**Kick-off memo: rear shock absorber for the light motorcycle**

Our light motorcycle needs a single rear shock absorber: a spring and an oil damper in one unit, between frame and swingarm. We will build 50,000 a year.

**Mounting**
- The bolt centres are 325 mm apart at full extension. Both bolts are M12, parallel, between lugs 30 mm apart.
- The unit stands within 20° of upright. Each mounting turns up to 8° either way and gets no grease.
- The unit must stay within an 80 mm diameter, and within 16 mm beyond each bolt centre.
- Mass: under 4 kg.

**Ride**
- Stroke: at least 35 mm.
- One rider puts 2.5 kN on the unit, which should then settle by about a third of its stroke. Luggage adds to this, so spring preload must adjust over at least 12 mm with one hand tool, on the machine.
- The ride should be soft at first and stiffen towards full bump.
- At 0.3 m/s we want at least 1.5 kN of damping in rebound and at most 0.5 kN in compression.

**Strength**
- Peak bump load is 9 kN, with no metal-to-metal blow.
- In normal riding, the pull when the unit reaches full extension is 2.5 kN.
- Off a jump, the wheel may drop freely from full bump. The unit should survive that too.

**Service and surroundings**
- It works in rain, road salt, grit, sun, ozone and chain oil.
- The damper is sealed for life. A workshop must be able to change the spring without opening the damper or gripping its sliding surfaces.

Choice of processes and suppliers is open. Please report any target that you can't meet, or can't yet prove.

---

**What the numbers ask for**

I take a 40 mm stroke. The load cases are 3 kN riding with luggage, 10 kN at full bump and 3 kN of pull at full extension. The damper must also hold back the whole spring force in rebound.

**Design decisions**

1. **Twin-tube damper inside the spring.** A single-tube damper with a gas charge would work at any angle. But 0.5 kN of compression damping over the 459 mm² ring between a 27 mm bore and a 12 mm rod is 11 bar. The gas must exceed that, and would press on the rod seal for life. With a second tube, the seal sees only reservoir pressure. The price is that the unit must stand body end down, which the near-upright mounting allows. The rod displaces 113 mm² × 40 mm = 4.5 ml, against about 20 ml of air.

2. **A spring with two pitches.** The wire is 12 mm and the outside diameter 71 mm. With 9.75 working coils the rate is 79,500 × 12⁴ / (8 × 59³ × 9.75) = about 103 N/mm. The four close coils touch at about 3.4 kN, and the rate rises to about 175 N/mm. From 10 mm of initial preload, full stroke then gives about 6.4 kN. An even pitch would give 50 × 103 = 5.2 kN and leave more to the bump stop. With full preload I rate the spring force at 8.5 kN. The gaps between coils total 71 mm as fitted, so 40 mm of stroke and 10 mm of extra preload leave 21 mm before the spring is solid.

3. **Preload on the body thread.** A notched collar runs on M42 x 1.5, locked by a second ring. It moves 10 mm towards the spring, up to a wire stop ring, and 5.5 mm back. The plain tube is 40 mm, so both rings pass over it to reach their thread. A glass-filled polyamide guide centres the spring and lets the collar turn beneath it.

4. **A slotted retainer at the rod end.** A retainer held by the screwed-on eye would mean unscrewing that eye at every spring change, with only the chromed rod to grip if its thread has seized. Here the spring holds a pocketed retainer over the jam nut. Press spring and cup down 12 mm, and the retainer drops off the nut and slips out sideways. That takes (10 + 12) × 103 = 2.3 kN at the initial preload. The cup's 42 mm bore then passes the eye ring, which is 39 mm across its chamfered corners.

5. **Valves.** In rebound, oil passes a bleed notch and bends eight 0.2 mm shims on the piston. In compression, the oil displaced by the rod passes four 0.3 mm shims in the base valve. Light check discs open the return paths. Their springs are still plain sleeves in the model, which would block discs and oil; three-coil springs must replace them. Separate shim packs let me tune the two directions apart.

6. **Pressure and clamping.** Holding back 8.5 kN over 459 mm² makes 185 bar. The 30 × 27 mm pressure tube then sees 18.5 × (15² + 13.5²) / (15² − 13.5²) = 176 MPa at its bore, in S355 steel. The M12 x 1.25 rod thread sees 8,500 / 92 = 92 MPa. The M8 piston nut is tightened to 20 Nm, about 12 kN, so the piston stays clamped. If a free drop pulls 12 kN, about a quarter of it adds to the clamp load, and the M8 thread sees (12,000 + 3,000) / 36.6 = 410 MPa, so the rod is quenched and tempered C45, which yields near 490 MPa.

7. **A rolled rim closes the damper.** Sealed for life, it needs no screwed cap. The rim's 39 × 36 mm wall carries the rebound force at 8,500 / 177 = 48 MPa. Bending in the rolled lip is still to be worked out.

8. **Two soft ends.** A foam bump stop meets the closing washer after 27 mm and is crushed by 13 mm at full stroke. A harder blow can crush it up to 6 mm more. At extension, a nitrile bumper stops the rod.

9. **Rubber eyes.** Chloroprene bushes twist instead of sliding, so they need no grease, and they bear ozone and oil. At 8° the rubber's outer surface shifts 11.5 × 0.14 = 1.6 mm across its 4 mm thickness. The eye rings are 31 mm across with 4 mm walls, because a free drop may pull 12 kN and 3 mm walls would begin to yield near 8 kN. The thicker walls raise that to 8 × (4 / 3)² × 13 / 13.5 = 13.7 kN in bending alone, or about 13 kN with the direct tension.

**Making 50,000 a year**

- **Spring:** coiled from annealed 55SiCr, hardened, tempered, ground at the ends, peened and powder coated.
- **Outer tube:** turned and threaded from S355 pipe. Its spigot centres the drawn cap and backs the weld.
- **Cap and cup:** drawn sheet, with rounded corners.
- **Retainer and stop collars:** cold formed, so their steps have no undercuts.
- **Collar and lock ring:** blanked with notches, then threaded.
- **Eye rings and sleeves:** parted off from tube. The shank is turned, tapped and milled to a saddle.
- **Rod:** turned from quenched and tempered C45, induction hardened, ground and hard chromed.
- **Pressure tube:** precision tube, faced and honed.
- **Piston, base valve and rod guide:** turned from free-cutting bar. Their straight ports and flat seats would also suit sintering.
- **Shims, discs and washers:** stamped.
- **Stop ring and check springs:** coiled from spring wire.
- **Piston band:** cut from PTFE strip and rolled into a split ring.
- **Spring guide, rubber and foam parts:** moulded.
- **Bought:** nuts, valve bolt, plain washers, O-ring, rod seal and lined guide bush.

Exposed steel is zinc plated, except the chromed rod, the powder-coated spring, the phosphated sleeves and the stainless stop ring.

**Putting it together**

1. Weld cap and eye ring to the outer tube, and the other ring to the shank. Leak test and plate.
2. Build the base valve, press it into the pressure tube, lower both into the body and add about 100 ml of oil.
3. Build the piston on the rod and insert it with its bumper. Add guide, seals and closing washer, then roll the rim.
4. Fit lock ring, collar, stop ring, spring guide and bump stop.
5. Press the bushes into the eyes. Screw on jam nut and rod eye, and jam them at 40 Nm.
6. Slide spring and cup over the eye, compress them, insert the retainer and release.

**Verdict against the memo**

| Target | Verdict |
|---|---|
| 50,000 a year | Processes chosen for it; line rate to be tested |
| 325 mm centres, M12 bolts, 30 mm lugs | Bolts and lugs met: 12.1 mm bores, 30 mm sleeves. Centres to be tested: 325 mm at the initial preload, if the rebound bumper squeezes by 1 mm |
| 80 mm diameter; 16 mm beyond bolts | Met: 71 mm; 15.5 mm |
| Under 4 kg | Met: design mass 3.2 kg; the drawn parts and oil come to about 3.5 kg |
| Within 20° of upright | Met, body end down: 20 ml of air takes about 75 mm of the 166 mm reservoir, and tilt moves the oil level by under 13 mm |
| 8° at each eye, no grease | Designed for 10°; rubber life to be tested |
| 35 mm stroke | Met: 40 mm |
| Settles by about a third | Met: (2,500 − 1,030) / 103 = 14 mm |
| 12 mm preload range, one tool | Met: 15.5 mm, hook spanner |
| Stiffens towards bump | Met: 103, then about 175 N/mm |
| Damping at 0.3 m/s | To be tested; estimates are 1.8 kN rebound, 0.3 kN compression |
| 9 kN bump, no metal blow | To be tested, chiefly the eye rubber |
| 2.5 kN extension pull | To be tested; designed for 3 kN |
| Free drop from full bump | To be tested: estimated 6 to 12 kN, and the eye rings begin to yield near 13 kN. A torn eye could throw the rider, so before release all parts that take the pull must be proved at 12 kN and drop-tested from full bump |
| Weather, grit, chain oil | To be tested |
| Spring change, damper shut | Met: the 42 mm cup passes the 39 mm eye, and nothing grips the rod |
| Sealed for life | To be tested |

**Weak spots still open**

- The eye rubber bears 10,000 / (15 × 25) = 27 MPa on its sleeve at full bump. That is high for rubber: its strain and fatigue must be worked out, and a lined dry bearing used if they fail.
- The sleeve walls are only 1.45 mm thick, so the lugs need hard faces or washers. A fully tightened 8.8 bolt, about 40 kN, would crush the sleeves at 40,000 / 62 = 645 MPa: the motorcycle's designers must agree to a lower torque, or the walls must be thicker.
- With 3 kN aboard and the initial preload, the unit settles 19 mm, nearly half its stroke. Moving the collar 5 mm brings that back to 14 mm.
- With full preload, even a drop from ride height may pull about 5 kN. That is twice the memo's figure for normal riding, so I must work out the fatigue, and lengthen the rebound bumper if need be.
- The 58 mm retainer ends just inside the wire's 59 mm centre line, so it supports only the inner half of the wire. Rim and end coil must be calculated at 8.5 kN; a wider rim would need a larger header.
- The 1.6 mm washer under the piston nut may bed in and lose clamp load. This needs a torque-retention test.
- Vibration tests must hold both eyes, as the motorcycle does.

design.py (build123d, millimetres) builds the pieces and their assembly, and ends with product, the parts list, where each made piece names the folder of its shop programs. Its other words: bodies: what moves as one, the first standing still; joins: how the copies of a body hold; joints: a tree, each at 0 in the pose drawn; after: joints that move first; holds_by: the pair that keeps a setting, or hand, or load; stops: copies that meet at the end of a range; followers: pushed along until they touch; springs: their two ends; order: each copy with the way it comes from, and how far; show: about six seconds of the product at work; stands: false if it is held, hung or bolted down; mounted: what a wall, door or bench holds; flexes: a piece that bends as the hinge; part_of: the larger machine; seat: steadied by a rider; carries: the load of its use; yearly: how many are made in a year; spec: the ratings, loads, sizes and flows of such a product; aside: pushed off its place meanwhile.

FILE: design.py
"""Rear monoshock: a two-pitch coil spring round a twin-tube oil damper."""
from math import cos, pi, radians, sin, tan

from build123d import *


EYE_CENTRES = 325
STROKE, PRELOAD_RANGE, SWING = 40, 10, 10  # the swing is each sleeve's twist in its rubber, in degrees
EDGE, PRESS = 0.5, 0.04  # usual chamfer; interference of the press fits
LEAD_IN, LEAD_L = 0.6, 1.8  # 18 degrees, where O-ring, piston band or eye bush enters a bore

# Spring, right-handed, with closed and ground ends
SPRING_D, WIRE, SPRING_L = 71, 12, 204
SPRING_FREE = 214  # 103 N/mm until the close coils touch at 3.4 kN, then 175 and 210 N/mm
COILS = [(0.85, 12.2), (4, 14.5), (1, 18), (1, 22), (3.75, 24), (1, 12.2)]  # turns and pitch as fitted, from the body end
COIL_R, COIL_POINTS = (SPRING_D - WIRE) / 2, 20
COIL_START, SPRING_TURN = -3.2, -126  # the tip's height over its seat, and its angle; both ends are flat over 270 degrees

# Eyes; the sleeves take M12 bolts
RING_D, RING_BORE, RING_EDGE, SLEEVE_D, SLEEVE_BORE = 31, 23, 1, 15, 12.1
RING_W, SLEEVE_L, SLEEVE_EDGE, BUSH_D, BUSH_W = 25, 30, 0.2, 24, 25
BUSH_RIM, BUSH_DISH = 1.5, 0.8

# Body
CAP_D, CAP_H, CAP_R = 41.5, 20.5, 8
CAP_T, CAP_NOSE_D, CAP_SLOPE, CAP_SADDLE = 4, 14, 35, 2.5
SOCKET_D, SOCKET_L, SOCKET_PLAY = 38, 4, 0.06  # the tube's spigot centres the cap and backs its weld
TUBE_D, TUBE_L, TUBE_TAPER, RIM_D, RIM_L = 40, 188, (2, 8), 39, 3
TUBE_BORE, SEAT_D, SEAT_L, RIM_T, RIM_HOLE, RIM_R = 35.2, 36, 14, 1.5, 30, 2  # guide's seat and rolled rim
BODY_THREAD, BODY_PITCH, THREAD_SPAN = 42, 1.5, (22, 53)  # M42 x 1.5
SNAP_WIRE, SNAP_GAP, SNAP_GROOVE_D, SNAP_GROOVE_W = 1.6, 15, 39.4, 1.85  # stop ring for the collar; its gap in degrees
COLLAR_D, COLLAR_T, COLLAR_NOTCH = 64, 6, 4
LOCK_D, LOCK_T, LOCK_NOTCH = 56, 4, 3
SLIPPER_D, SLIPPER_T = 63, 2  # flange of the spring guide
SLIPPER_BORE, SLIPPER_WALL, SLIPPER_L, DRAFT = 43, 1.5, 20, 0.5  # its sleeve
NOTCHES, NOTCH_W, NOTCH_R, NOTCH_TURN = 8, 7, 2, 12  # for a hook spanner

# Rod end
ROD_D, ROD_PLAY = 12, 0.07  # the chrome takes up 0.03 of the play
STUD_D, STUD_PITCH, STUD_L, STUD_THREAD_L = 8, 1.25, 38, 11  # M8, plain under the shims
TIP_D, TIP_PITCH, TIP_L, TIP_EDGE, TIP_GRIP = 12, 1.25, 23, 1, 14  # M12 x 1.25 with a run-out; the grip is its length in the shank
JAM_AF, JAM_H = 18, 6  # ISO 4035, M12 x 1.25
SHANK_D, FLARE_D, FLARE_L, SHANK_SADDLE = 19, 22, 8, 4
TIP_CORE, TIP_TAP, TIP_DRILL = 10.8, 16, 18
RETAINER_D = 58  # 59 would overload the header
RETAINER_T, CONE_H, CONE_TOP_D, CONE_FOOT_D, CONE_R = 3, 3, 30, 48, 6
PILOT_D, PILOT_H, PILOT_R = 41.6, 4, 2  # the pilot centres the cup
POCKET_D, SLOT_W = 21.5, 12.5  # the slot passes the rod, but not the jam nut in the pocket
CUP_D, CUP_H, CUP_T, CUP_R, BRIM_D = 44, 22, 1, 1.5, 59  # the body enters it near the end of the stroke
STOP_D = 41.5
STOP_L, STOP_TIP_D, STOP_BASE_L, STOP_R = 27, 27, 11, 3
STOP_BORE, STOP_GRIP, STOP_MOUTH = 11.5, 8, 16  # only the base grips the rod

# Piston, base valve and rod guide are usually sintered; with no powder press they are turned and drilled
# Pressure tube and valves
BORE, INNER_D, INNER_L = 27, 30, 166  # the length keeps the valve bolt's head clear of the cap's saddle
PISTON_D, PISTON_L, GROOVE_D = 26.7, 10, 24.9
BAND_D, BAND_T, BAND_W, BAND_PLAY, BAND_GAP = 26.96, 1, 6, 0.4, 5  # the gap, in degrees, stays open in hot oil
VALVE_T, VALVE_SPIGOT, VALVE_BORE = 10, 5, 8.1
FOOT_BORE, FOOT_LAND, FOOT_SLOTS, FOOT_SLOT_W, FOOT_SLOT_Z = 24, 1, 4, 5, -3
PORT_D, SHIM_PORTS, SHIM_PORT_R, CHECK_PORTS, CHECK_PORT_R = 2, 4, 7, 8, 10.5
GALLERY_W, GALLERY_H, SEAT_LAND, BLEED_W, BLEED_H = 2.5, 1, 0.75, 1.5, 0.2
SHIM_D, SHIM_T, SHIMS = 18, 0.3, 4  # compression: 0.3 kN at 0.3 m/s, 0.8 kN at 1 m/s
REBOUND_D, REBOUND_T, REBOUND_SHIMS = 19, 0.2, 8  # rebound: 0.4 kN at 0.05 m/s, 1.8 kN at 0.3 m/s, 4.6 kN at 1 m/s
HUB_D, BACKING_T, STACK_BORE = 11.5, 1, 8.2
DISC_D, DISC_BORE, DISC_T, DISC_LIFT, DISC_PLAY, TABS, TAB_W = 25, 16.5, 0.5, 1, 0.3, 3, 2.5
CHECK_D, CHECK_WIRE, CHECK_L, CHECK_FREE, CHECK_COILS = 20, 1.6, 12, 13, 3
BARREL_D, FLANGE_D, FLANGE_T = 15.5, 25, 3
ROOT_RELIEF = 0.4  # the stop collar's chamfer clears the radius at the root of the rod's stud
NUT_AF, NUT_H, HEAD_H, BOLT_L, BOLT_THREAD_L = 13, 6.8, 5.3, 40, 22  # ISO 4032 and ISO 4014, M8
WASHER_D, WASHER_BORE, WASHER_T = 16, 8.4, 1.6  # ISO 7089, M8

# Rod guide and seals
BUMPER_D, BUMPER_BORE, BUMPER_L, BUMPER_R, BUMPER_SQUEEZE = 24, 11.5, 9, 1, 1  # 90 Shore A, squeezed by the spring's preload
GUIDE_D, GUIDE_L, GUIDE_SPIGOT, GUIDE_WAIST_D, GUIDE_HEAD = 35.9, 22, 6, 32, 6.5
BEARING_D, BEARING_L, BEARING_Z, OIL_ROOM_D, DRAIN_D = 14, 10, 1.5, 17, 2  # wrapped bush, ISO 3547
DRAIN_WALL = 0.8  # between the drain and the floor of the seal's seat
SEAL_D, SEAL_L, SEAL_ROOM, SEAL_LIP, SEAL_SQUEEZE = 22, 7, 7.5, 1.5, 0.4
WIPER_D, WIPER_L, WIPER_LIP = 16, 5, 0.8  # the seal's dust lip fills the closing washer and stands above the rim
ORING_BORE, ORING_CORD, GLAND_D, GLAND_W = 32, 2, 32.8, 2.65
CLOSER_D, CLOSER_T = 35.7, 3

# Stations along the axis, from the body eye
AXIS_Z = SPRING_D / 2
CAP_X = RING_D / 2 - CAP_SADDLE
TUBE_X = CAP_X + CAP_H
SPRING_X = 73
COLLAR_X = SPRING_X - SLIPPER_T - COLLAR_T
SNAP_X = COLLAR_X + COLLAR_T + PRELOAD_RANGE
CUP_X = SPRING_X + SPRING_L
RETAINER_X = CUP_X + CUP_T
SHANK_X = RETAINER_X + RETAINER_T + CONE_H
CLOSER_X = TUBE_X + TUBE_L - RIM_T - CLOSER_T
GUIDE_X = CLOSER_X - GUIDE_L
INNER_X = GUIDE_X + GUIDE_SPIGOT - INNER_L
VALVE_X = INNER_X + VALVE_SPIGOT - VALVE_T
ROD_X = GUIDE_X - BUMPER_L + BUMPER_SQUEEZE
STOP_COLLAR_L = DISC_T + CHECK_L + FLANGE_T
PISTON_X = ROD_X - STOP_COLLAR_L - PISTON_L

SHANK_L = EYE_CENTRES - RING_D / 2 - SHANK_X
ROD_L = SHANK_X + TIP_GRIP - TIP_L - ROD_X
SNAP_R = (SNAP_GROOVE_D + SNAP_WIRE) / 2
BAND_Z = (PISTON_L - BAND_W) / 2
GLAND_Z = GUIDE_L - GUIDE_HEAD / 2
OIL_ROOM_Z = BEARING_Z + BEARING_L + EDGE
DRAIN_Z = GUIDE_L - SEAL_ROOM - DRAIN_WALL - DRAIN_D / 2
UP = (Align.CENTER, Align.CENTER, Align.MIN)


def rims(part, d):
    """The round edges of that diameter, lowest first."""
    return part.edges().filter_by(GeomType.CIRCLE).filter_by(lambda e: abs(2 * e.radius - d) < 1e-3).sort_by(Axis.Z)


def corners(sketch, r):
    """The corners of a half section at that radius, lowest first."""
    return sketch.vertices().filter_by(lambda v: abs(v.X - r) < 1e-3).sort_by(Axis.Y)


def plain_ring(d, bore, height):
    with BuildPart() as ring:
        Cylinder(d / 2, height, align=UP)
        Hole(bore / 2)
    return ring.part


def coil_point(turn):
    """The middle of the spring's wire, so many turns from its tip."""
    z, left = COIL_START, turn
    for turns, pitch in COILS:
        z += pitch * max(0, min(turns, left))
        left -= turns
    return COIL_R * cos(2 * pi * turn), COIL_R * sin(2 * pi * turn), z


def make_spring():
    """Drawn at its fitted length."""
    steps = round(COIL_POINTS * sum(turns for turns, _ in COILS))
    with BuildPart() as spring:
        with BuildLine():
            path = Spline([coil_point(i / COIL_POINTS) for i in range(steps + 1)])
        with BuildSketch(Plane(path @ 0, z_dir=path % 0)):
            Circle(WIRE / 2)
        sweep(is_frenet=True)
        Box(2 * SPRING_D, 2 * SPRING_D, SPRING_L, align=UP, mode=Mode.INTERSECT)
    return spring.part


def make_eye_ring():
    with BuildPart() as ring:
        Cylinder(RING_D / 2, RING_W)
        Hole(RING_BORE / 2)
        chamfer(rims(ring, RING_D), RING_EDGE)
        chamfer(rims(ring, RING_BORE), EDGE)
    return ring.part


def make_sleeve():
    with BuildPart() as sleeve:
        Cylinder(SLEEVE_D / 2, SLEEVE_L)
        Hole(SLEEVE_BORE / 2)
        chamfer(rims(sleeve, SLEEVE_D), SLEEVE_EDGE)
    return sleeve.part


def make_eye_bush():
    """70 Shore A, drawn free: the eye ring squeezes it."""
    inner, rim, outer, z = SLEEVE_D / 2, BUSH_D / 2 - BUSH_RIM, BUSH_D / 2, BUSH_W / 2
    with BuildPart() as bush:
        with BuildSketch(Plane.XZ):
            with BuildLine():
                Polyline((inner, z), (inner, -z))
                SagittaArc((inner, -z), (rim, -z), BUSH_DISH)
                Polyline((rim, -z), (outer - LEAD_IN, -z), (outer, LEAD_L - z), (outer, z - LEAD_L), (outer - LEAD_IN, z), (rim, z))
                SagittaArc((rim, z), (inner, z), BUSH_DISH)
            make_face()
        revolve(axis=Axis.Z)
    return bush.part


def cap_form(inset, height=CAP_H):
    """The base cap filled solid, so far inside its skin."""
    slope = radians(CAP_SLOPE)
    nose, wall = CAP_NOSE_D / 2 - inset * tan(slope / 2), CAP_D / 2 - inset
    with BuildPart() as form:
        with BuildSketch(Plane.XZ) as half:
            Polygon((0, inset), (nose, inset), (wall, inset + (wall - nose) * tan(slope)), (wall, height), (0, height), align=None)
            fillet([corners(half, nose)[0], corners(half, wall)[0]], CAP_R - inset)
        revolve(axis=Axis.Z)
        with Locations((0, 0, -CAP_X)):  # saddle for the eye ring
            Cylinder(RING_D / 2 + inset, CAP_D, rotation=(0, 90, 0), mode=Mode.SUBTRACT)
    return form.part


def make_base_cap():
    with BuildPart() as cap:
        add(cap_form(0))
        add(cap_form(CAP_T), mode=Mode.SUBTRACT)
        with Locations((0, 0, CAP_H)):
            Hole(SOCKET_D / 2, SOCKET_L)
        chamfer(rims(cap, SOCKET_D)[-1], EDGE)
    return cap.part


def tube_wall(end, crest=BODY_THREAD):
    """The outer tube's wall as (radius, z): outside from the spigot to the end, inside from the guide's seat back."""
    r, spigot, (z0, z1), seam, seat = TUBE_D / 2, (SOCKET_D - SOCKET_PLAY) / 2, THREAD_SPAN, TUBE_L - RIM_L, TUBE_L - SEAT_L
    run = BODY_THREAD - TUBE_D
    outside = [(spigot - EDGE, EDGE - SOCKET_L), (spigot, 2 * EDGE - SOCKET_L), (spigot, 0), (CAP_D / 2, 0), (CAP_D / 2, TUBE_TAPER[0]),
               (r, TUBE_TAPER[1]), (r, z0 - run), (crest / 2, z0), (crest / 2, z1), (r, z1 + run), (r, seam - EDGE), (RIM_D / 2, seam), (RIM_D / 2, end)]
    return outside, [(SEAT_D / 2, seat), (TUBE_BORE / 2, seat - 1), (TUBE_BORE / 2, EDGE - SOCKET_L)]


def snap_groove():
    return Pos(0, 0, SNAP_X - TUBE_X) * plain_ring(COLLAR_D, SNAP_GROOVE_D, SNAP_GROOVE_W)


def make_outer_tube():
    """The rim is drawn rolled over; its thin edge was the O-ring's lead-in."""
    outside, inside = tube_wall(TUBE_L)
    hole, under = RIM_HOLE / 2, TUBE_L - RIM_T
    with BuildPart() as tube:
        with BuildSketch(Plane.XZ) as wall:
            Polygon(*outside, (hole + LEAD_L, TUBE_L), (hole, TUBE_L - LEAD_IN), (hole, under), (SEAT_D / 2, under), *inside, align=None)
            fillet(corners(wall, RIM_D / 2)[-1], RIM_R)
        revolve(axis=Axis.Z)
        add(snap_groove(), mode=Mode.SUBTRACT)
    return tube.part


def make_stop_ring():
    """Sprung into its groove in the thread, it ends the collar's travel."""
    with BuildPart() as ring:
        with BuildSketch(Plane.XZ):
            with Locations((SNAP_R, 0)):
                Circle(SNAP_WIRE / 2)
        revolve(axis=Axis.Z, revolution_arc=360 - SNAP_GAP)
    return ring.part


def notched_ring(d, thickness, depth):
    with BuildPart() as ring:
        with BuildSketch():
            Circle(d / 2)
            with PolarLocations(d / 2, NOTCHES):
                RectangleRounded(2 * depth, NOTCH_W, NOTCH_R, mode=Mode.SUBTRACT)
        extrude(amount=thickness)
        Hole(BODY_THREAD / 2)
    return ring.part


def make_collar():
    return notched_ring(COLLAR_D, COLLAR_T, COLLAR_NOTCH)


def make_lock_ring():
    return notched_ring(LOCK_D, LOCK_T, LOCK_NOTCH)


def make_spring_guide():
    """Centres the spring, slides over the stop ring, and lets the collar turn under it."""
    bore, taper = SLIPPER_BORE / 2, SLIPPER_L * tan(radians(DRAFT))
    wall = bore + SLIPPER_WALL
    with BuildPart() as guide:
        with BuildSketch(Plane.XZ) as half:
            Polygon((bore + taper, 0), (SLIPPER_D / 2, 0), (SLIPPER_D / 2, SLIPPER_T), (wall + taper, SLIPPER_T), (wall, SLIPPER_L), (bore, SLIPPER_L), align=None)
            fillet(corners(half, wall + taper), EDGE)
        revolve(axis=Axis.Z)
    return guide.part


def make_rod():
    """The barrel is ROD_L long; the eye's thread is cut on its end."""
    with BuildPart() as rod:
        Cylinder((ROD_D - ROD_PLAY) / 2, ROD_L + TIP_L, align=UP)
        with Locations((0, 0, -STUD_L)):
            Cylinder(STUD_D / 2, STUD_L, align=UP)
        chamfer([rims(rod, STUD_D)[0], rims(rod, ROD_D - ROD_PLAY)[-1]], TIP_EDGE)
    return rod.part


def make_shank():
    """It flares into the eye ring."""
    end = SHANK_L + SHANK_SADDLE
    with BuildPart() as shank:
        with BuildSketch(Plane.XZ):
            Polygon((0, 0), (SHANK_D / 2, 0), (SHANK_D / 2, end - FLARE_L), (FLARE_D / 2, end), (0, end), align=None)
        revolve(axis=Axis.Z)
        chamfer(rims(shank, SHANK_D)[0], EDGE)
        with Locations((0, 0, SHANK_L + RING_D / 2)):  # saddle for the eye ring
            Cylinder(RING_D / 2, RING_W, rotation=(0, 90, 0), mode=Mode.SUBTRACT)
        with Locations(Plane.YX):
            Hole(TIP_CORE / 2, TIP_DRILL)
            Hole(TIP_D / 2, TIP_TAP)
    return shank.part


def retainer_form():
    """The retainer before it is pierced and slotted."""
    pocket, pilot, rim, top = POCKET_D / 2, PILOT_D / 2, RETAINER_D / 2, RETAINER_T + CONE_H
    with BuildPart() as form:
        with BuildSketch(Plane.XZ) as half:
            Polygon((0, -PILOT_H), (pilot, -PILOT_H), (pilot, 0), (rim, 0), (rim, RETAINER_T), (CONE_FOOT_D / 2, RETAINER_T),
                    (CONE_TOP_D / 2, top), (pocket, top), (pocket, top - JAM_H), (0, top - JAM_H), align=None)
            fillet(corners(half, CONE_FOOT_D / 2) + corners(half, CONE_TOP_D / 2), CONE_R)
            fillet(corners(half, pilot)[-1], PILOT_R)
            fillet(corners(half, rim) + corners(half, pilot)[:1] + corners(half, pocket), EDGE)
        revolve(axis=Axis.Z)
    return form.part


def make_retainer():
    """Carries the spring on its rim and the bump stop on its pilot. Pushed off the jam nut, it slips out sideways."""
    with BuildPart() as retainer:
        add(retainer_form())
        with BuildSketch():
            SlotCenterPoint((RETAINER_D / 2, 0), (RETAINER_D, 0), SLOT_W)
        extrude(amount=RETAINER_D, both=True, mode=Mode.SUBTRACT)
    return retainer.part


def cup_form(inset, height=CUP_H, d=BRIM_D, floor=-1):
    """The cup filled solid down to the floor; inset 0 is the spring's side."""
    r, brim = CUP_D / 2 - inset, CUP_T - inset
    with BuildPart() as form:
        with BuildSketch(Plane.XZ) as half:
            Polygon((0, floor), (d / 2, floor), (d / 2, brim), (r, brim), (r, height), (0, height), align=None)
            fillet(corners(half, r)[0], CUP_R + inset)
        revolve(axis=Axis.Z)
    return form.part


def make_cup():
    """Open at both ends: it passes over the rod eye, centres the spring and hoops the bump stop."""
    with BuildPart() as cup:
        add(cup_form(0))
        add(cup_form(CUP_T), mode=Mode.SUBTRACT)
    return cup.part


def make_bump_stop():
    """Its nose comes in softly; shut in the cup, it goes solid before the spring does."""
    bore, mouth, base, tip = STOP_BORE / 2, STOP_MOUTH / 2, STOP_D / 2, STOP_TIP_D / 2
    with BuildPart() as stop:
        with BuildSketch(Plane.XZ) as half:
            Polygon((bore, 0), (base, 0), (base, STOP_BASE_L), (tip, STOP_L), (mouth, STOP_L),
                    (mouth, STOP_GRIP + mouth - bore), (bore, STOP_GRIP), align=None)
            fillet(corners(half, base) + corners(half, tip), STOP_R)
        revolve(axis=Axis.Z)
    return stop.part


def make_pressure_tube():
    """The lead-ins take the piston band, and clear the roots of the two spigots."""
    bore, mouth, r = BORE / 2, BORE / 2 + LEAD_IN, INNER_D / 2
    with BuildPart() as tube:
        with BuildSketch(Plane.XZ):
            Polygon((mouth, 0), (r, 0), (r, INNER_L), (mouth, INNER_L), (bore, INNER_L - LEAD_L), (bore, LEAD_L), align=None)
        revolve(axis=Axis.Z)
    return tube.part


def valve_ports(thickness, shim_d):
    """What is cut from both valves: the shims lie at z = 0, the check disc on the other face."""
    top, half = thickness - GALLERY_H, GALLERY_W / 2
    with BuildPart() as ports:
        Cylinder(VALVE_BORE / 2, thickness, align=UP)
        for count, r in ((SHIM_PORTS, SHIM_PORT_R), (CHECK_PORTS, CHECK_PORT_R)):
            with PolarLocations(r, count, start_angle=180 / count):
                Cylinder(PORT_D / 2, thickness, align=UP)
            with Locations((0, 0, top)):
                add(plain_ring(2 * (r + half), 2 * (r - half), GALLERY_H))
        add(plain_ring(shim_d - 2 * SEAT_LAND, 2 * (SHIM_PORT_R - half), GALLERY_H))
        with BuildSketch():  # bleed notch across the shims' seat
            SlotCenterPoint((shim_d / 2, 0), (shim_d / 2 + 1, 0), BLEED_W)
        extrude(amount=BLEED_H)
    return ports.part


def make_piston():
    with BuildPart() as piston:
        Cylinder(PISTON_D / 2, PISTON_L, align=UP)
        chamfer(rims(piston, PISTON_D), EDGE)
        with Locations((0, 0, BAND_Z)):
            add(plain_ring(BORE, GROOVE_D, BAND_W), mode=Mode.SUBTRACT)
        add(valve_ports(PISTON_L, REBOUND_D), mode=Mode.SUBTRACT)
    return piston.part


def make_piston_band():
    with BuildPart() as band:
        with BuildSketch(Plane.XZ):
            with Locations((BAND_D / 2, 0)):
                Rectangle(BAND_T, BAND_W - BAND_PLAY, align=(Align.MAX, Align.MIN))
        revolve(axis=Axis.Z, revolution_arc=360 - BAND_GAP)
    return band.part


def foot_z(d):
    """The base cap's inner cone at that diameter, from the base valve's shim face."""
    slope = radians(CAP_SLOPE)
    return CAP_X + (d - CAP_NOSE_D) / 2 * tan(slope) + CAP_T / cos(slope) - VALVE_X


def make_base_valve():
    """Its foot centres in the cap's cone, and has slots that lead to the reservoir."""
    toe, spigot, step = FOOT_BORE + 2 * FOOT_LAND, (BORE + PRESS) / 2, VALVE_T - VALVE_SPIGOT
    with BuildPart() as valve:
        with BuildSketch(Plane.XZ):
            Polygon((0, 0), (FOOT_BORE / 2, 0), (FOOT_BORE / 2, foot_z(toe)), (toe / 2, foot_z(toe)), (INNER_D / 2, foot_z(INNER_D)),
                    (INNER_D / 2, step), (spigot, step), (spigot, VALVE_T), (0, VALVE_T), align=None)
        revolve(axis=Axis.Z)
        chamfer(rims(valve, 2 * spigot)[-1], EDGE)
        with BuildSketch(Plane.XY.offset(FOOT_SLOT_Z)):
            with PolarLocations(INNER_D / 2, FOOT_SLOTS):
                Rectangle(INNER_D / 2, FOOT_SLOT_W)
        extrude(amount=-VALVE_T, mode=Mode.SUBTRACT)
        add(valve_ports(VALVE_T, SHIM_D), mode=Mode.SUBTRACT)
    return valve.part


def make_shim():
    return plain_ring(SHIM_D, STACK_BORE, SHIM_T)


def make_rebound_shim():
    return plain_ring(REBOUND_D, STACK_BORE, REBOUND_T)


def make_backing_washer():
    return plain_ring(HUB_D, STACK_BORE, BACKING_T)

def make_check_disc():
    """A ring over the outer ports; its tabs guide it, and oil passes between them to the inner ports."""
    with BuildPart() as disc:
        with BuildSketch():
            Circle(DISC_D / 2)
            Circle(DISC_BORE / 2, mode=Mode.SUBTRACT)
            with PolarLocations((HUB_D + DISC_PLAY) / 2, TABS):
                RectangleRounded((DISC_D - DISC_BORE) / 2, TAB_W, EDGE, align=(Align.MIN, Align.CENTER))
        extrude(amount=DISC_T)
    return disc.part


def make_check_spring():
    return plain_ring(CHECK_D, CHECK_D - 2 * CHECK_WIRE, CHECK_L)

def make_stop_collar():
    """Guides the check disc, ends its lift and seats its spring; on the rod it also carries the rebound bumper."""
    with BuildPart() as collar:
        for d, z in ((HUB_D, 0), (BARREL_D, DISC_T + DISC_LIFT), (FLANGE_D, DISC_T + CHECK_L)):
            with Locations((0, 0, z)):
                Cylinder(d / 2, STOP_COLLAR_L - z, align=UP)
        Hole(STACK_BORE / 2)
        chamfer(rims(collar, STACK_BORE)[-1], ROOT_RELIEF)
    return collar.part


def make_rebound_bumper():
    """Drawn free: it grips the rod."""
    with BuildPart() as bumper:
        add(plain_ring(BUMPER_D, BUMPER_BORE, BUMPER_L))
        fillet(rims(bumper, BUMPER_D), BUMPER_R)
    return bumper.part


def make_rod_guide():
    with BuildPart() as guide:
        for d, z in ((BORE + PRESS, 0), (GUIDE_WAIST_D, GUIDE_SPIGOT), (GUIDE_D, GUIDE_L - GUIDE_HEAD)):
            with Locations((0, 0, z)):
                Cylinder(d / 2, GUIDE_L - z, align=UP)
        for d, z in ((BEARING_D, 0), (OIL_ROOM_D, OIL_ROOM_Z), (SEAL_D, GUIDE_L - SEAL_ROOM)):
            with Locations((0, 0, z)):
                Cylinder(d / 2, GUIDE_L - z, align=UP, mode=Mode.SUBTRACT)
        chamfer([rims(guide, BORE + PRESS)[0], rims(guide, BEARING_D)[-1], rims(guide, SEAL_D)[-1]], EDGE)
        with Locations((0, 0, GLAND_Z - GLAND_W / 2)):
            add(plain_ring(SEAT_D, GLAND_D, GLAND_W), mode=Mode.SUBTRACT)
        with BuildSketch(Plane.YZ):  # drains the oil room into the reservoir
            with Locations((0, DRAIN_Z)):
                Circle(DRAIN_D / 2)
        extrude(amount=GUIDE_D, mode=Mode.SUBTRACT)
    return guide.part


def make_closing_washer():
    return plain_ring(CLOSER_D, WIPER_D, CLOSER_T)


def make_guide_bush():
    """The outside is drawn free, the bore as it is when pressed in."""
    return plain_ring(BEARING_D + PRESS, ROD_D, BEARING_L)


def make_rod_seal():
    """Drawn free: the oil lip faces down, the dust lip up."""
    inner, outer, groove = ROD_D / 2 - SEAL_SQUEEZE, SEAL_D / 2 + SEAL_SQUEEZE, SEAL_L / 2
    neck, tip = SEAL_L + CLOSER_T, SEAL_L + WIPER_L
    with BuildPart() as seal:
        with BuildSketch(Plane.XZ):
            Polygon((inner, 0), (inner + SEAL_LIP, 0), (inner + SEAL_LIP + EDGE, groove), (outer - SEAL_LIP - EDGE, groove), (outer - SEAL_LIP, 0),
                    (outer, 0), (SEAL_D / 2, SEAL_L), (WIPER_D / 2, SEAL_L), (WIPER_D / 2, neck), (inner + WIPER_LIP, tip), (inner, tip),
                    (ROD_D / 2 + EDGE, neck), (ROD_D / 2, SEAL_L), align=None)
        revolve(axis=Axis.Z)
    return seal.part


def make_o_ring():
    with BuildPart() as ring:
        Torus((GLAND_D + SEAT_D) / 4, ORING_CORD / 2)
    return ring.part


def hexagon(across, height):
    with BuildPart() as head:
        with BuildSketch():
            RegularPolygon(across / 2, 6, major_radius=False)
        extrude(amount=height)
    return head.part


def make_nut():
    with BuildPart() as nut:
        add(hexagon(NUT_AF, NUT_H))
        Hole(STUD_D / 2)
    return nut.part


def make_jam_nut():
    with BuildPart() as nut:
        add(hexagon(JAM_AF, JAM_H))
        Hole(TIP_D / 2)
    return nut.part


def make_washer():
    return plain_ring(WASHER_D, WASHER_BORE, WASHER_T)


def make_valve_bolt():
    with BuildPart() as bolt:
        add(hexagon(NUT_AF, HEAD_H))
        with Locations((0, 0, -BOLT_L)):
            Cylinder(STUD_D / 2, BOLT_L, align=UP)
    return bolt.part


def along(x, turn=0):
    """A piece's z along the axis, toward the rod eye."""
    return Location((x, 0, AXIS_Z), (0, 90, turn))


def against(x):
    """A piece's z along the axis, toward the body eye."""
    return Location((x, 0, AXIS_Z), (0, -90, 0))


if __name__ == "__main__":
    eyes = [Location((x, 0, AXIS_Z)) for x in (0, EYE_CENTRES)]
    shim_backs = [VALVE_X - SHIMS * SHIM_T, PISTON_X - REBOUND_SHIMS * REBOUND_T]
    stack_ends = [x - BACKING_T - WASHER_T for x in shim_backs]
    check_faces = [VALVE_X + VALVE_T, PISTON_X + PISTON_L]
    assembly = Compound(children=[
        along(TUBE_X) * make_outer_tube(),  # Outer tube-1
        along(CAP_X) * make_base_cap(),  # Base cap-1
        *[eye * make_eye_ring() for eye in eyes],  # Eye ring
        *[eye * make_eye_bush() for eye in eyes],  # Eye bush
        *[eye * make_sleeve() for eye in eyes],  # Sleeve
        along(COLLAR_X, NOTCH_TURN) * make_collar(),  # Collar-1
        along(COLLAR_X - LOCK_T, NOTCH_TURN) * make_lock_ring(),  # Lock ring-1
        along(SNAP_X + SNAP_WIRE / 2) * make_stop_ring(),  # Stop ring-1
        along(SPRING_X - SLIPPER_T) * make_spring_guide(),  # Spring guide-1
        along(SPRING_X, SPRING_TURN) * make_spring(),  # Spring-1
        against(RETAINER_X) * make_cup(),  # Cup-1
        along(RETAINER_X) * make_retainer(),  # Retainer-1
        against(RETAINER_X - PILOT_H) * make_bump_stop(),  # Bump stop-1
        against(SHANK_X) * make_jam_nut(),  # Jam nut-1
        along(SHANK_X) * make_shank(),  # Shank-1
        along(ROD_X) * make_rod(),  # Rod-1
        along(INNER_X) * make_pressure_tube(),  # Pressure tube-1
        along(VALVE_X) * make_base_valve(),  # Base valve-1
        along(PISTON_X) * make_piston(),  # Piston-1
        along(PISTON_X + BAND_Z + BAND_PLAY / 2) * make_piston_band(),  # Piston band-1
        *[against(VALVE_X - i * SHIM_T) * make_shim() for i in range(SHIMS)],  # Shim
        *[against(PISTON_X - i * REBOUND_T) * make_rebound_shim() for i in range(REBOUND_SHIMS)],  # Rebound shim
        *[against(x) * make_backing_washer() for x in shim_backs],  # Backing washer
        *[along(x) * make_washer() for x in stack_ends],  # Washer
        *[along(x) * make_check_disc() for x in check_faces],  # Check disc
        *[along(x + DISC_T) * make_check_spring() for x in check_faces],  # Check spring
        *[along(x) * make_stop_collar() for x in check_faces],  # Stop collar
        against(stack_ends[0]) * make_valve_bolt(),  # Valve bolt-1
        along(VALVE_X + VALVE_T + STOP_COLLAR_L) * make_nut(),  # Nut-1
        against(stack_ends[1]) * make_nut(),  # Nut-2
        along(ROD_X) * make_rebound_bumper(),  # Rebound bumper-1
        along(GUIDE_X) * make_rod_guide(),  # Rod guide-1
        along(GUIDE_X + BEARING_Z) * make_guide_bush(),  # Guide bush-1
        along(CLOSER_X - SEAL_L) * make_rod_seal(),  # Rod seal-1
        along(GUIDE_X + GLAND_Z) * make_o_ring(),  # O-ring-1
        along(CLOSER_X) * make_closing_washer(),  # Closing washer-1
    ])


def made(name, material, finish, **more):
    return {name: {"folder": name.lower().replace(" ", "_"), "material": material, "finish": finish, **more}}


def thread(male, d, pitch, z0, z1):
    return {"male": male, "d": d, "pitch": pitch, "from": [0, 0, z0], "to": [0, 0, z1]}


def point(x):
    return [x, 0, AXIS_Z]


def put(way, travel, *copies):
    """One step of assembly for each copy."""
    return [{"put": [copy], "from": way, "travel": travel} for copy in copies]


def stack(name, count):
    return [f"{name}-{i + 1}" for i in range(count)]


OUT, IN, TOP = [1, 0, 0], [-1, 0, 0], [0, 0, 1]
MIDDLE = (VALVE_X + PISTON_X) / 2
ROD_SIDE = [ROD_X - FLANGE_T - CHECK_L / 2, 0, AXIS_Z + (CHECK_D + BORE) / 4]
RESERVOIR = [MIDDLE, 0, AXIS_Z + (INNER_D + TUBE_BORE) / 4]
ADJUST = 360 * PRELOAD_RANGE / BODY_PITCH
SLACKEN = COLLAR_X - LOCK_T - TUBE_X - THREAD_SPAN[0]
BACK_OFF = 360 * SLACKEN / BODY_PITCH
RIDING, TOP_OUT = 3000, 3000  # newtons: with a rider, and the pull on the eyes as the unit tops out
SPRING_LOAD, STOP_LOAD = 8500, 1500  # newtons at full stroke and full preload: the spring, and the bump stop
REBOUND_BAR = round(10 * SPRING_LOAD / (pi * (BORE ** 2 - ROD_D ** 2) / 4))  # the oil holds back the whole spring
LIFT = JAM_H + 1  # so far the retainer is pushed off its nut

product = {
    "name": "Rear monoshock 325 mm",
    "yearly": 50000,
    "pieces": {
        **made("Outer tube", "structural steel S355", "zinc steel", set=True, threads=[thread(True, BODY_THREAD, BODY_PITCH, *THREAD_SPAN)]),
        **made("Base cap", "mild steel S235", "zinc steel"),
        **made("Eye ring", "structural steel S355", "zinc steel"),
        **made("Eye bush", "rubber CR", "dark grey rubber"),  # chloroprene: its bulged end faces stand in sun, ozone and chain oil
        **made("Sleeve", "steel C45", "grey phosphated steel"),
        **made("Collar", "steel C45", "zinc steel", threads=[thread(False, BODY_THREAD, BODY_PITCH, 0, COLLAR_T)]),
        **made("Lock ring", "mild steel S235", "zinc steel", threads=[thread(False, BODY_THREAD, BODY_PITCH, 0, LOCK_T)]),
        **made("Stop ring", "stainless spring steel 301", "stainless steel", flexible=True),
        **made("Spring guide", "PA6-GF30", "black plastic"),
        **made("Spring", "spring steel", "#d8101c paint"),  # 55SiCr
        **made("Cup", "steel DC01", "zinc steel"),
        **made("Retainer", "bolt steel 23MnB4", "zinc steel"),
        **made("Bump stop", "foam", "#d9a022 plastic"),  # microcellular polyurethane
        **made("Shank", "structural steel S355", "zinc steel", threads=[thread(False, TIP_D, TIP_PITCH, 0, TIP_TAP)]),
        **made("Rod", "steel C45", "chrome", threads=[thread(True, TIP_D, TIP_PITCH, ROD_L, ROD_L + TIP_L),
                                                      thread(True, STUD_D, STUD_PITCH, -STUD_L, STUD_THREAD_L - STUD_L)]),
        **made("Pressure tube", "structural steel S355", "steel"),
        **made("Base valve", "free-cutting steel 11SMnPb30", "steel"),
        **made("Piston", "free-cutting steel 11SMnPb30", "steel"),
        **made("Piston band", "PTFE", "dark grey plastic", flexible=True),  # a filled grade
        **made("Shim", "spring steel", "steel", flexible=True),
        **made("Rebound shim", "spring steel", "steel", flexible=True),
        **made("Backing washer", "spring steel", "steel"),
        **made("Check disc", "spring steel", "steel"),
        **made("Check spring", "spring steel", "steel"),
        **made("Stop collar", "cold-heading steel C10C", "steel"),
        **made("Rebound bumper", "rubber NBR", "black rubber"),
        **made("Rod guide", "free-cutting steel 11SMnPb30", "steel"),
        **made("Closing washer", "mild steel S235", "zinc steel"),
        "Valve bolt": {"bought": f"hexagon bolt with plain shank ISO 4014 M{STUD_D} x {BOLT_L}, 8.8", "material": "bolt steel 23MnB4", "finish": "blackened steel",
                       "threads": [thread(True, STUD_D, STUD_PITCH, -BOLT_L, BOLT_THREAD_L - BOLT_L)]},
        "Washer": {"bought": f"ISO7089 M{STUD_D}"},
        "Nut": {"bought": f"ISO4032 M{STUD_D}"},
        "Jam nut": {"bought": f"ISO4035 M{TIP_D}x{TIP_PITCH}"},
        "O-ring": {"bought": f"ORING {ORING_BORE}x{ORING_CORD}", "material": "rubber NBR"},
        "Guide bush": {"bought": "wrapped PTFE-lined bush ISO 3547 12 x 14 x 10", "material": "phosphor bronze", "finish": "bronze"},
        "Rod seal": {"bought": "damper rod seal with oil lip and dust lip, NBR on a steel insert, 12 x 22 x 7/12", "material": "rubber NBR", "finish": "black rubber"},
    },
    "bodies": {
        "body": ["Outer tube-1"],
        "rod": ["Rod-1", "Jam nut-1", "Shank-1", "Eye ring-2", "Eye bush-2", "Retainer-1", "Cup-1", "Bump stop-1", "Rebound bumper-1", "Stop collar-2",
                "Check spring-2", "Piston-1", "Piston band-1", *stack("Rebound shim", REBOUND_SHIMS), "Backing washer-2", "Washer-2", "Nut-2"],
        "body sleeve": ["Sleeve-1"],
        "rod sleeve": ["Sleeve-2"],
        "collar": ["Collar-1"],
        "spring seat": ["Spring guide-1", "Spring-1"],  # only the spring's end coil moves with the guide
        "lock ring": ["Lock ring-1"],
        "refill disc": ["Check disc-1"],
        "piston disc": ["Check disc-2"],
    },
    "joins": [
        # Arc welds all round, the cap's oil-tight; each eye ring lies in a saddle, and its bead fills out a neck 20 wide. The beads are left out of the shapes
        ["Base cap-1", "Outer tube-1", "weld"], ["Eye ring-1", "Base cap-1", "weld"], ["Eye ring-2", "Shank-1", "weld"],
        ["Eye bush-1", "Sleeve-1", "overmould"], ["Eye bush-2", "Sleeve-2", "overmould"],
        ["Eye bush-1", "Eye ring-1", "press"], ["Eye bush-2", "Eye ring-2", "press"],
        ["Base valve-1", "Pressure tube-1", "press"], ["Rod guide-1", "Pressure tube-1", "press"], ["Guide bush-1", "Rod guide-1", "press"],
        ["Outer tube-1", "Closing washer-1", "stake"],  # the rim is rolled over it, and so clamps guide, pressure tube and base valve
        ["Stop ring-1", "Outer tube-1", "snap"],
        ["Nut-1", "Valve bolt-1", "glue"], ["Nut-2", "Rod-1", "glue"],  # threads tightened to 20 Nm, with thread locker
    ],
    "joints": [
        # The rod can also be turned, against the friction of the spring's seats, to align the eyes
        {"name": "stroke", "type": "slide", "on": "body", "moves": "rod", "at": point(GUIDE_X), "axis": IN, "range": [0, STROKE]},
        {"name": "body eye", "type": "hinge", "on": "body", "moves": "body sleeve", "at": point(0), "axis": TOP, "range": [-SWING, SWING], "flexes": "Eye bush-1"},
        {"name": "rod eye", "type": "hinge", "on": "rod", "moves": "rod sleeve", "at": point(EYE_CENTRES), "axis": TOP, "range": [-SWING, SWING], "flexes": "Eye bush-2"},
        # Both rings go back to the thread's start, and on until the collar meets the stop ring
        {"name": "preload", "type": "screw", "on": "body", "moves": "collar", "at": point(COLLAR_X), "axis": OUT, "pitch": BODY_PITCH, "range": [-BACK_OFF, ADJUST],
         "after": {"lock": -BACK_OFF}, "holds_by": ["Collar-1", "Lock ring-1"]},
        {"name": "lock", "type": "screw", "on": "body", "moves": "lock ring", "at": point(COLLAR_X), "axis": OUT, "pitch": BODY_PITCH, "range": [-BACK_OFF, ADJUST],
         "after": {"preload": ADJUST, "seat": PRELOAD_RANGE}},
        {"name": "seat", "type": "slide", "on": "body", "moves": "spring seat", "at": point(SPRING_X), "axis": OUT, "range": [-SLACKEN, PRELOAD_RANGE]},
        # Oil pressure lifts the two check discs. It also bends the shims open by under 0.1, which has no joint
        {"name": "refill", "type": "slide", "on": "body", "moves": "refill disc", "at": point(VALVE_X + VALVE_T), "axis": OUT, "range": [0, DISC_LIFT]},
        {"name": "check", "type": "slide", "on": "rod", "moves": "piston disc", "at": point(PISTON_X + PISTON_L), "axis": OUT, "range": [0, DISC_LIFT]},
    ],
    "stops": [
        {"joint": "stroke", "at": 0, "between": ["Rebound bumper-1", "Rod guide-1"]},
        # The rolled rim bears on the foam too, and a harder blow crushes it up to 6 further
        {"joint": "stroke", "at": STROKE, "between": ["Bump stop-1", "Closing washer-1"]},
        {"joint": "preload", "at": ADJUST, "between": ["Collar-1", "Stop ring-1"]},
        {"joint": "refill", "at": 0, "between": ["Check disc-1", "Base valve-1"]},
        {"joint": "refill", "at": DISC_LIFT, "between": ["Check disc-1", "Stop collar-1"]},
        {"joint": "check", "at": 0, "between": ["Check disc-2", "Piston-1"]},
        {"joint": "check", "at": DISC_LIFT, "between": ["Check disc-2", "Stop collar-2"]},
    ],
    "followers": [{"joint": "seat", "between": ["Spring guide-1", "Collar-1"], "toward": -1}],
    "springs": [
        {"copy": "Spring-1", "from": ["spring seat", point(SPRING_X)], "to": ["rod", point(CUP_X)]},
        {"copy": "Check spring-1", "from": ["refill disc", point(VALVE_X + VALVE_T + DISC_T)], "to": ["body", point(VALVE_X + VALVE_T + DISC_T + CHECK_L)]},
        {"copy": "Check spring-2", "from": ["piston disc", point(ROD_X - FLANGE_T - CHECK_L)], "to": ["rod", point(ROD_X - FLANGE_T)]},
    ],
    "order": [
        {"put": ["Outer tube-1"]},
        *put(IN, 30, "Base cap-1", "Eye ring-1"),
        {"group": "cylinder", "steps": [
            {"put": ["Base valve-1"]},
            *put(IN, 50, *stack("Shim", SHIMS), "Backing washer-1", "Washer-1", "Valve bolt-1"),
            *put(OUT, 40, "Check disc-1", "Check spring-1", "Stop collar-1", "Nut-1", "Pressure tube-1")]},
        *put(OUT, 220, "@cylinder"),  # then 100 ml of oil, with 20 ml of air above it in the reservoir; the oil is no piece
        {"group": "piston rod", "steps": [
            {"put": ["Rod-1"]},
            *put(IN, 50, "Stop collar-2", "Check spring-2", "Check disc-2", "Piston-1", "Piston band-1", *stack("Rebound shim", REBOUND_SHIMS), "Backing washer-2", "Washer-2", "Nut-2"),
            *put(OUT, 130, "Rebound bumper-1")]},
        *put(OUT, 90, "@piston rod"),
        {"group": "guide", "steps": [{"put": ["Rod guide-1"]}, *put(OUT, 30, "Guide bush-1", "Rod seal-1", "O-ring-1")]},
        *put(OUT, 120, "@guide", "Closing washer-1"),  # a fitting sleeve leads the seal over the rod's thread; then the rim is rolled
        *put(OUT, 250, "Lock ring-1", "Collar-1", "Stop ring-1", "Spring guide-1", "Bump stop-1"),
        # Each bush is moulded onto its sleeve, not pushed on
        {"group": "body bush", "steps": [{"put": ["Sleeve-1"]}, *put(TOP, 30, "Eye bush-1")]},
        *put(TOP, 30, "@body bush"),
        {"group": "rod bush", "steps": [{"put": ["Sleeve-2"]}, *put(TOP, 30, "Eye bush-2")]},
        {"group": "rod eye", "steps": [{"put": ["Shank-1"]}, *put(OUT, 20, "Eye ring-2"), *put(TOP, 30, "@rod bush")]},
        *put(OUT, 30, "Jam nut-1", "@rod eye"),  # a pin holds the eye, and a spanner jams the nut against it with 40 Nm: nothing grips the rod
        *put(OUT, 280, "Spring-1", "Cup-1"),  # over the eye
        # A press on the cup's flange holds the spring compressed while the retainer slips in under the nut
        {"put": ["Retainer-1"], "path": [[-LIFT, 0, 0], [0, 0, SPRING_D]],
         "aside": {copy: [-LIFT - PILOT_H - 1, 0, 0] for copy in ("Spring-1", "Cup-1", "Bump stop-1")}},
    ],
    "show": [
        {"move": {"stroke": STROKE, "check": DISC_LIFT}, "seconds": 0.8},
        {"move": {"stroke": 0, "check": 0, "refill": DISC_LIFT}, "seconds": 1.4},
        {"move": {"preload": 720, "refill": 0}, "seconds": 1.2},
        {"move": {"lock": 720}, "seconds": 0.8},
        {"move": {"stroke": 25, "check": DISC_LIFT}, "seconds": 0.7},
        {"move": {"stroke": 0, "check": 0}, "seconds": 1.1},
    ],
    "carries": [{"on": ["Sleeve-2"], "newtons": RIDING, "way": IN}],
    "spec": {
        "size": [EYE_CENTRES + RING_D, SPRING_D, SPRING_D],
        "grams": 3200,
        "loads": [{"on": "Sleeve-2", "newtons": SPRING_LOAD + STOP_LOAD, "way": IN}, {"on": "Sleeve-2", "newtons": TOP_OUT, "way": OUT},
                  {"on": "Collar-1", "newtons": SPRING_LOAD, "way": IN}, {"on": "Retainer-1", "newtons": SPRING_LOAD, "way": OUT},
                  {"in": "Pressure tube-1", "bar": REBOUND_BAR}, {"in": "Outer tube-1", "bar": 8}],
        "flows": [{"of": "oil", "bar": 20, "in": point(MIDDLE), "out": ROD_SIDE, "open": {"check": DISC_LIFT}, "bore": PORT_D},
                  {"of": "oil", "bar": 2, "in": RESERVOIR, "out": point(MIDDLE), "open": {"refill": DISC_LIFT}, "bore": PORT_D},
                  {"of": "oil", "bar": REBOUND_BAR, "in": ROD_SIDE, "out": point(MIDDLE), "open": {"check": 0}, "bore": BLEED_H},
                  {"of": "oil", "bar": 120, "in": point(MIDDLE), "out": RESERVOIR, "open": {"refill": 0}, "bore": BLEED_H}],
    },
    "stands": False,
    "mounted": ["Sleeve-1"],  # Sleeve-2 is bolted on too, and brings in the load; in use the unit stands body end down
    "part_of": "motorcycle",
}
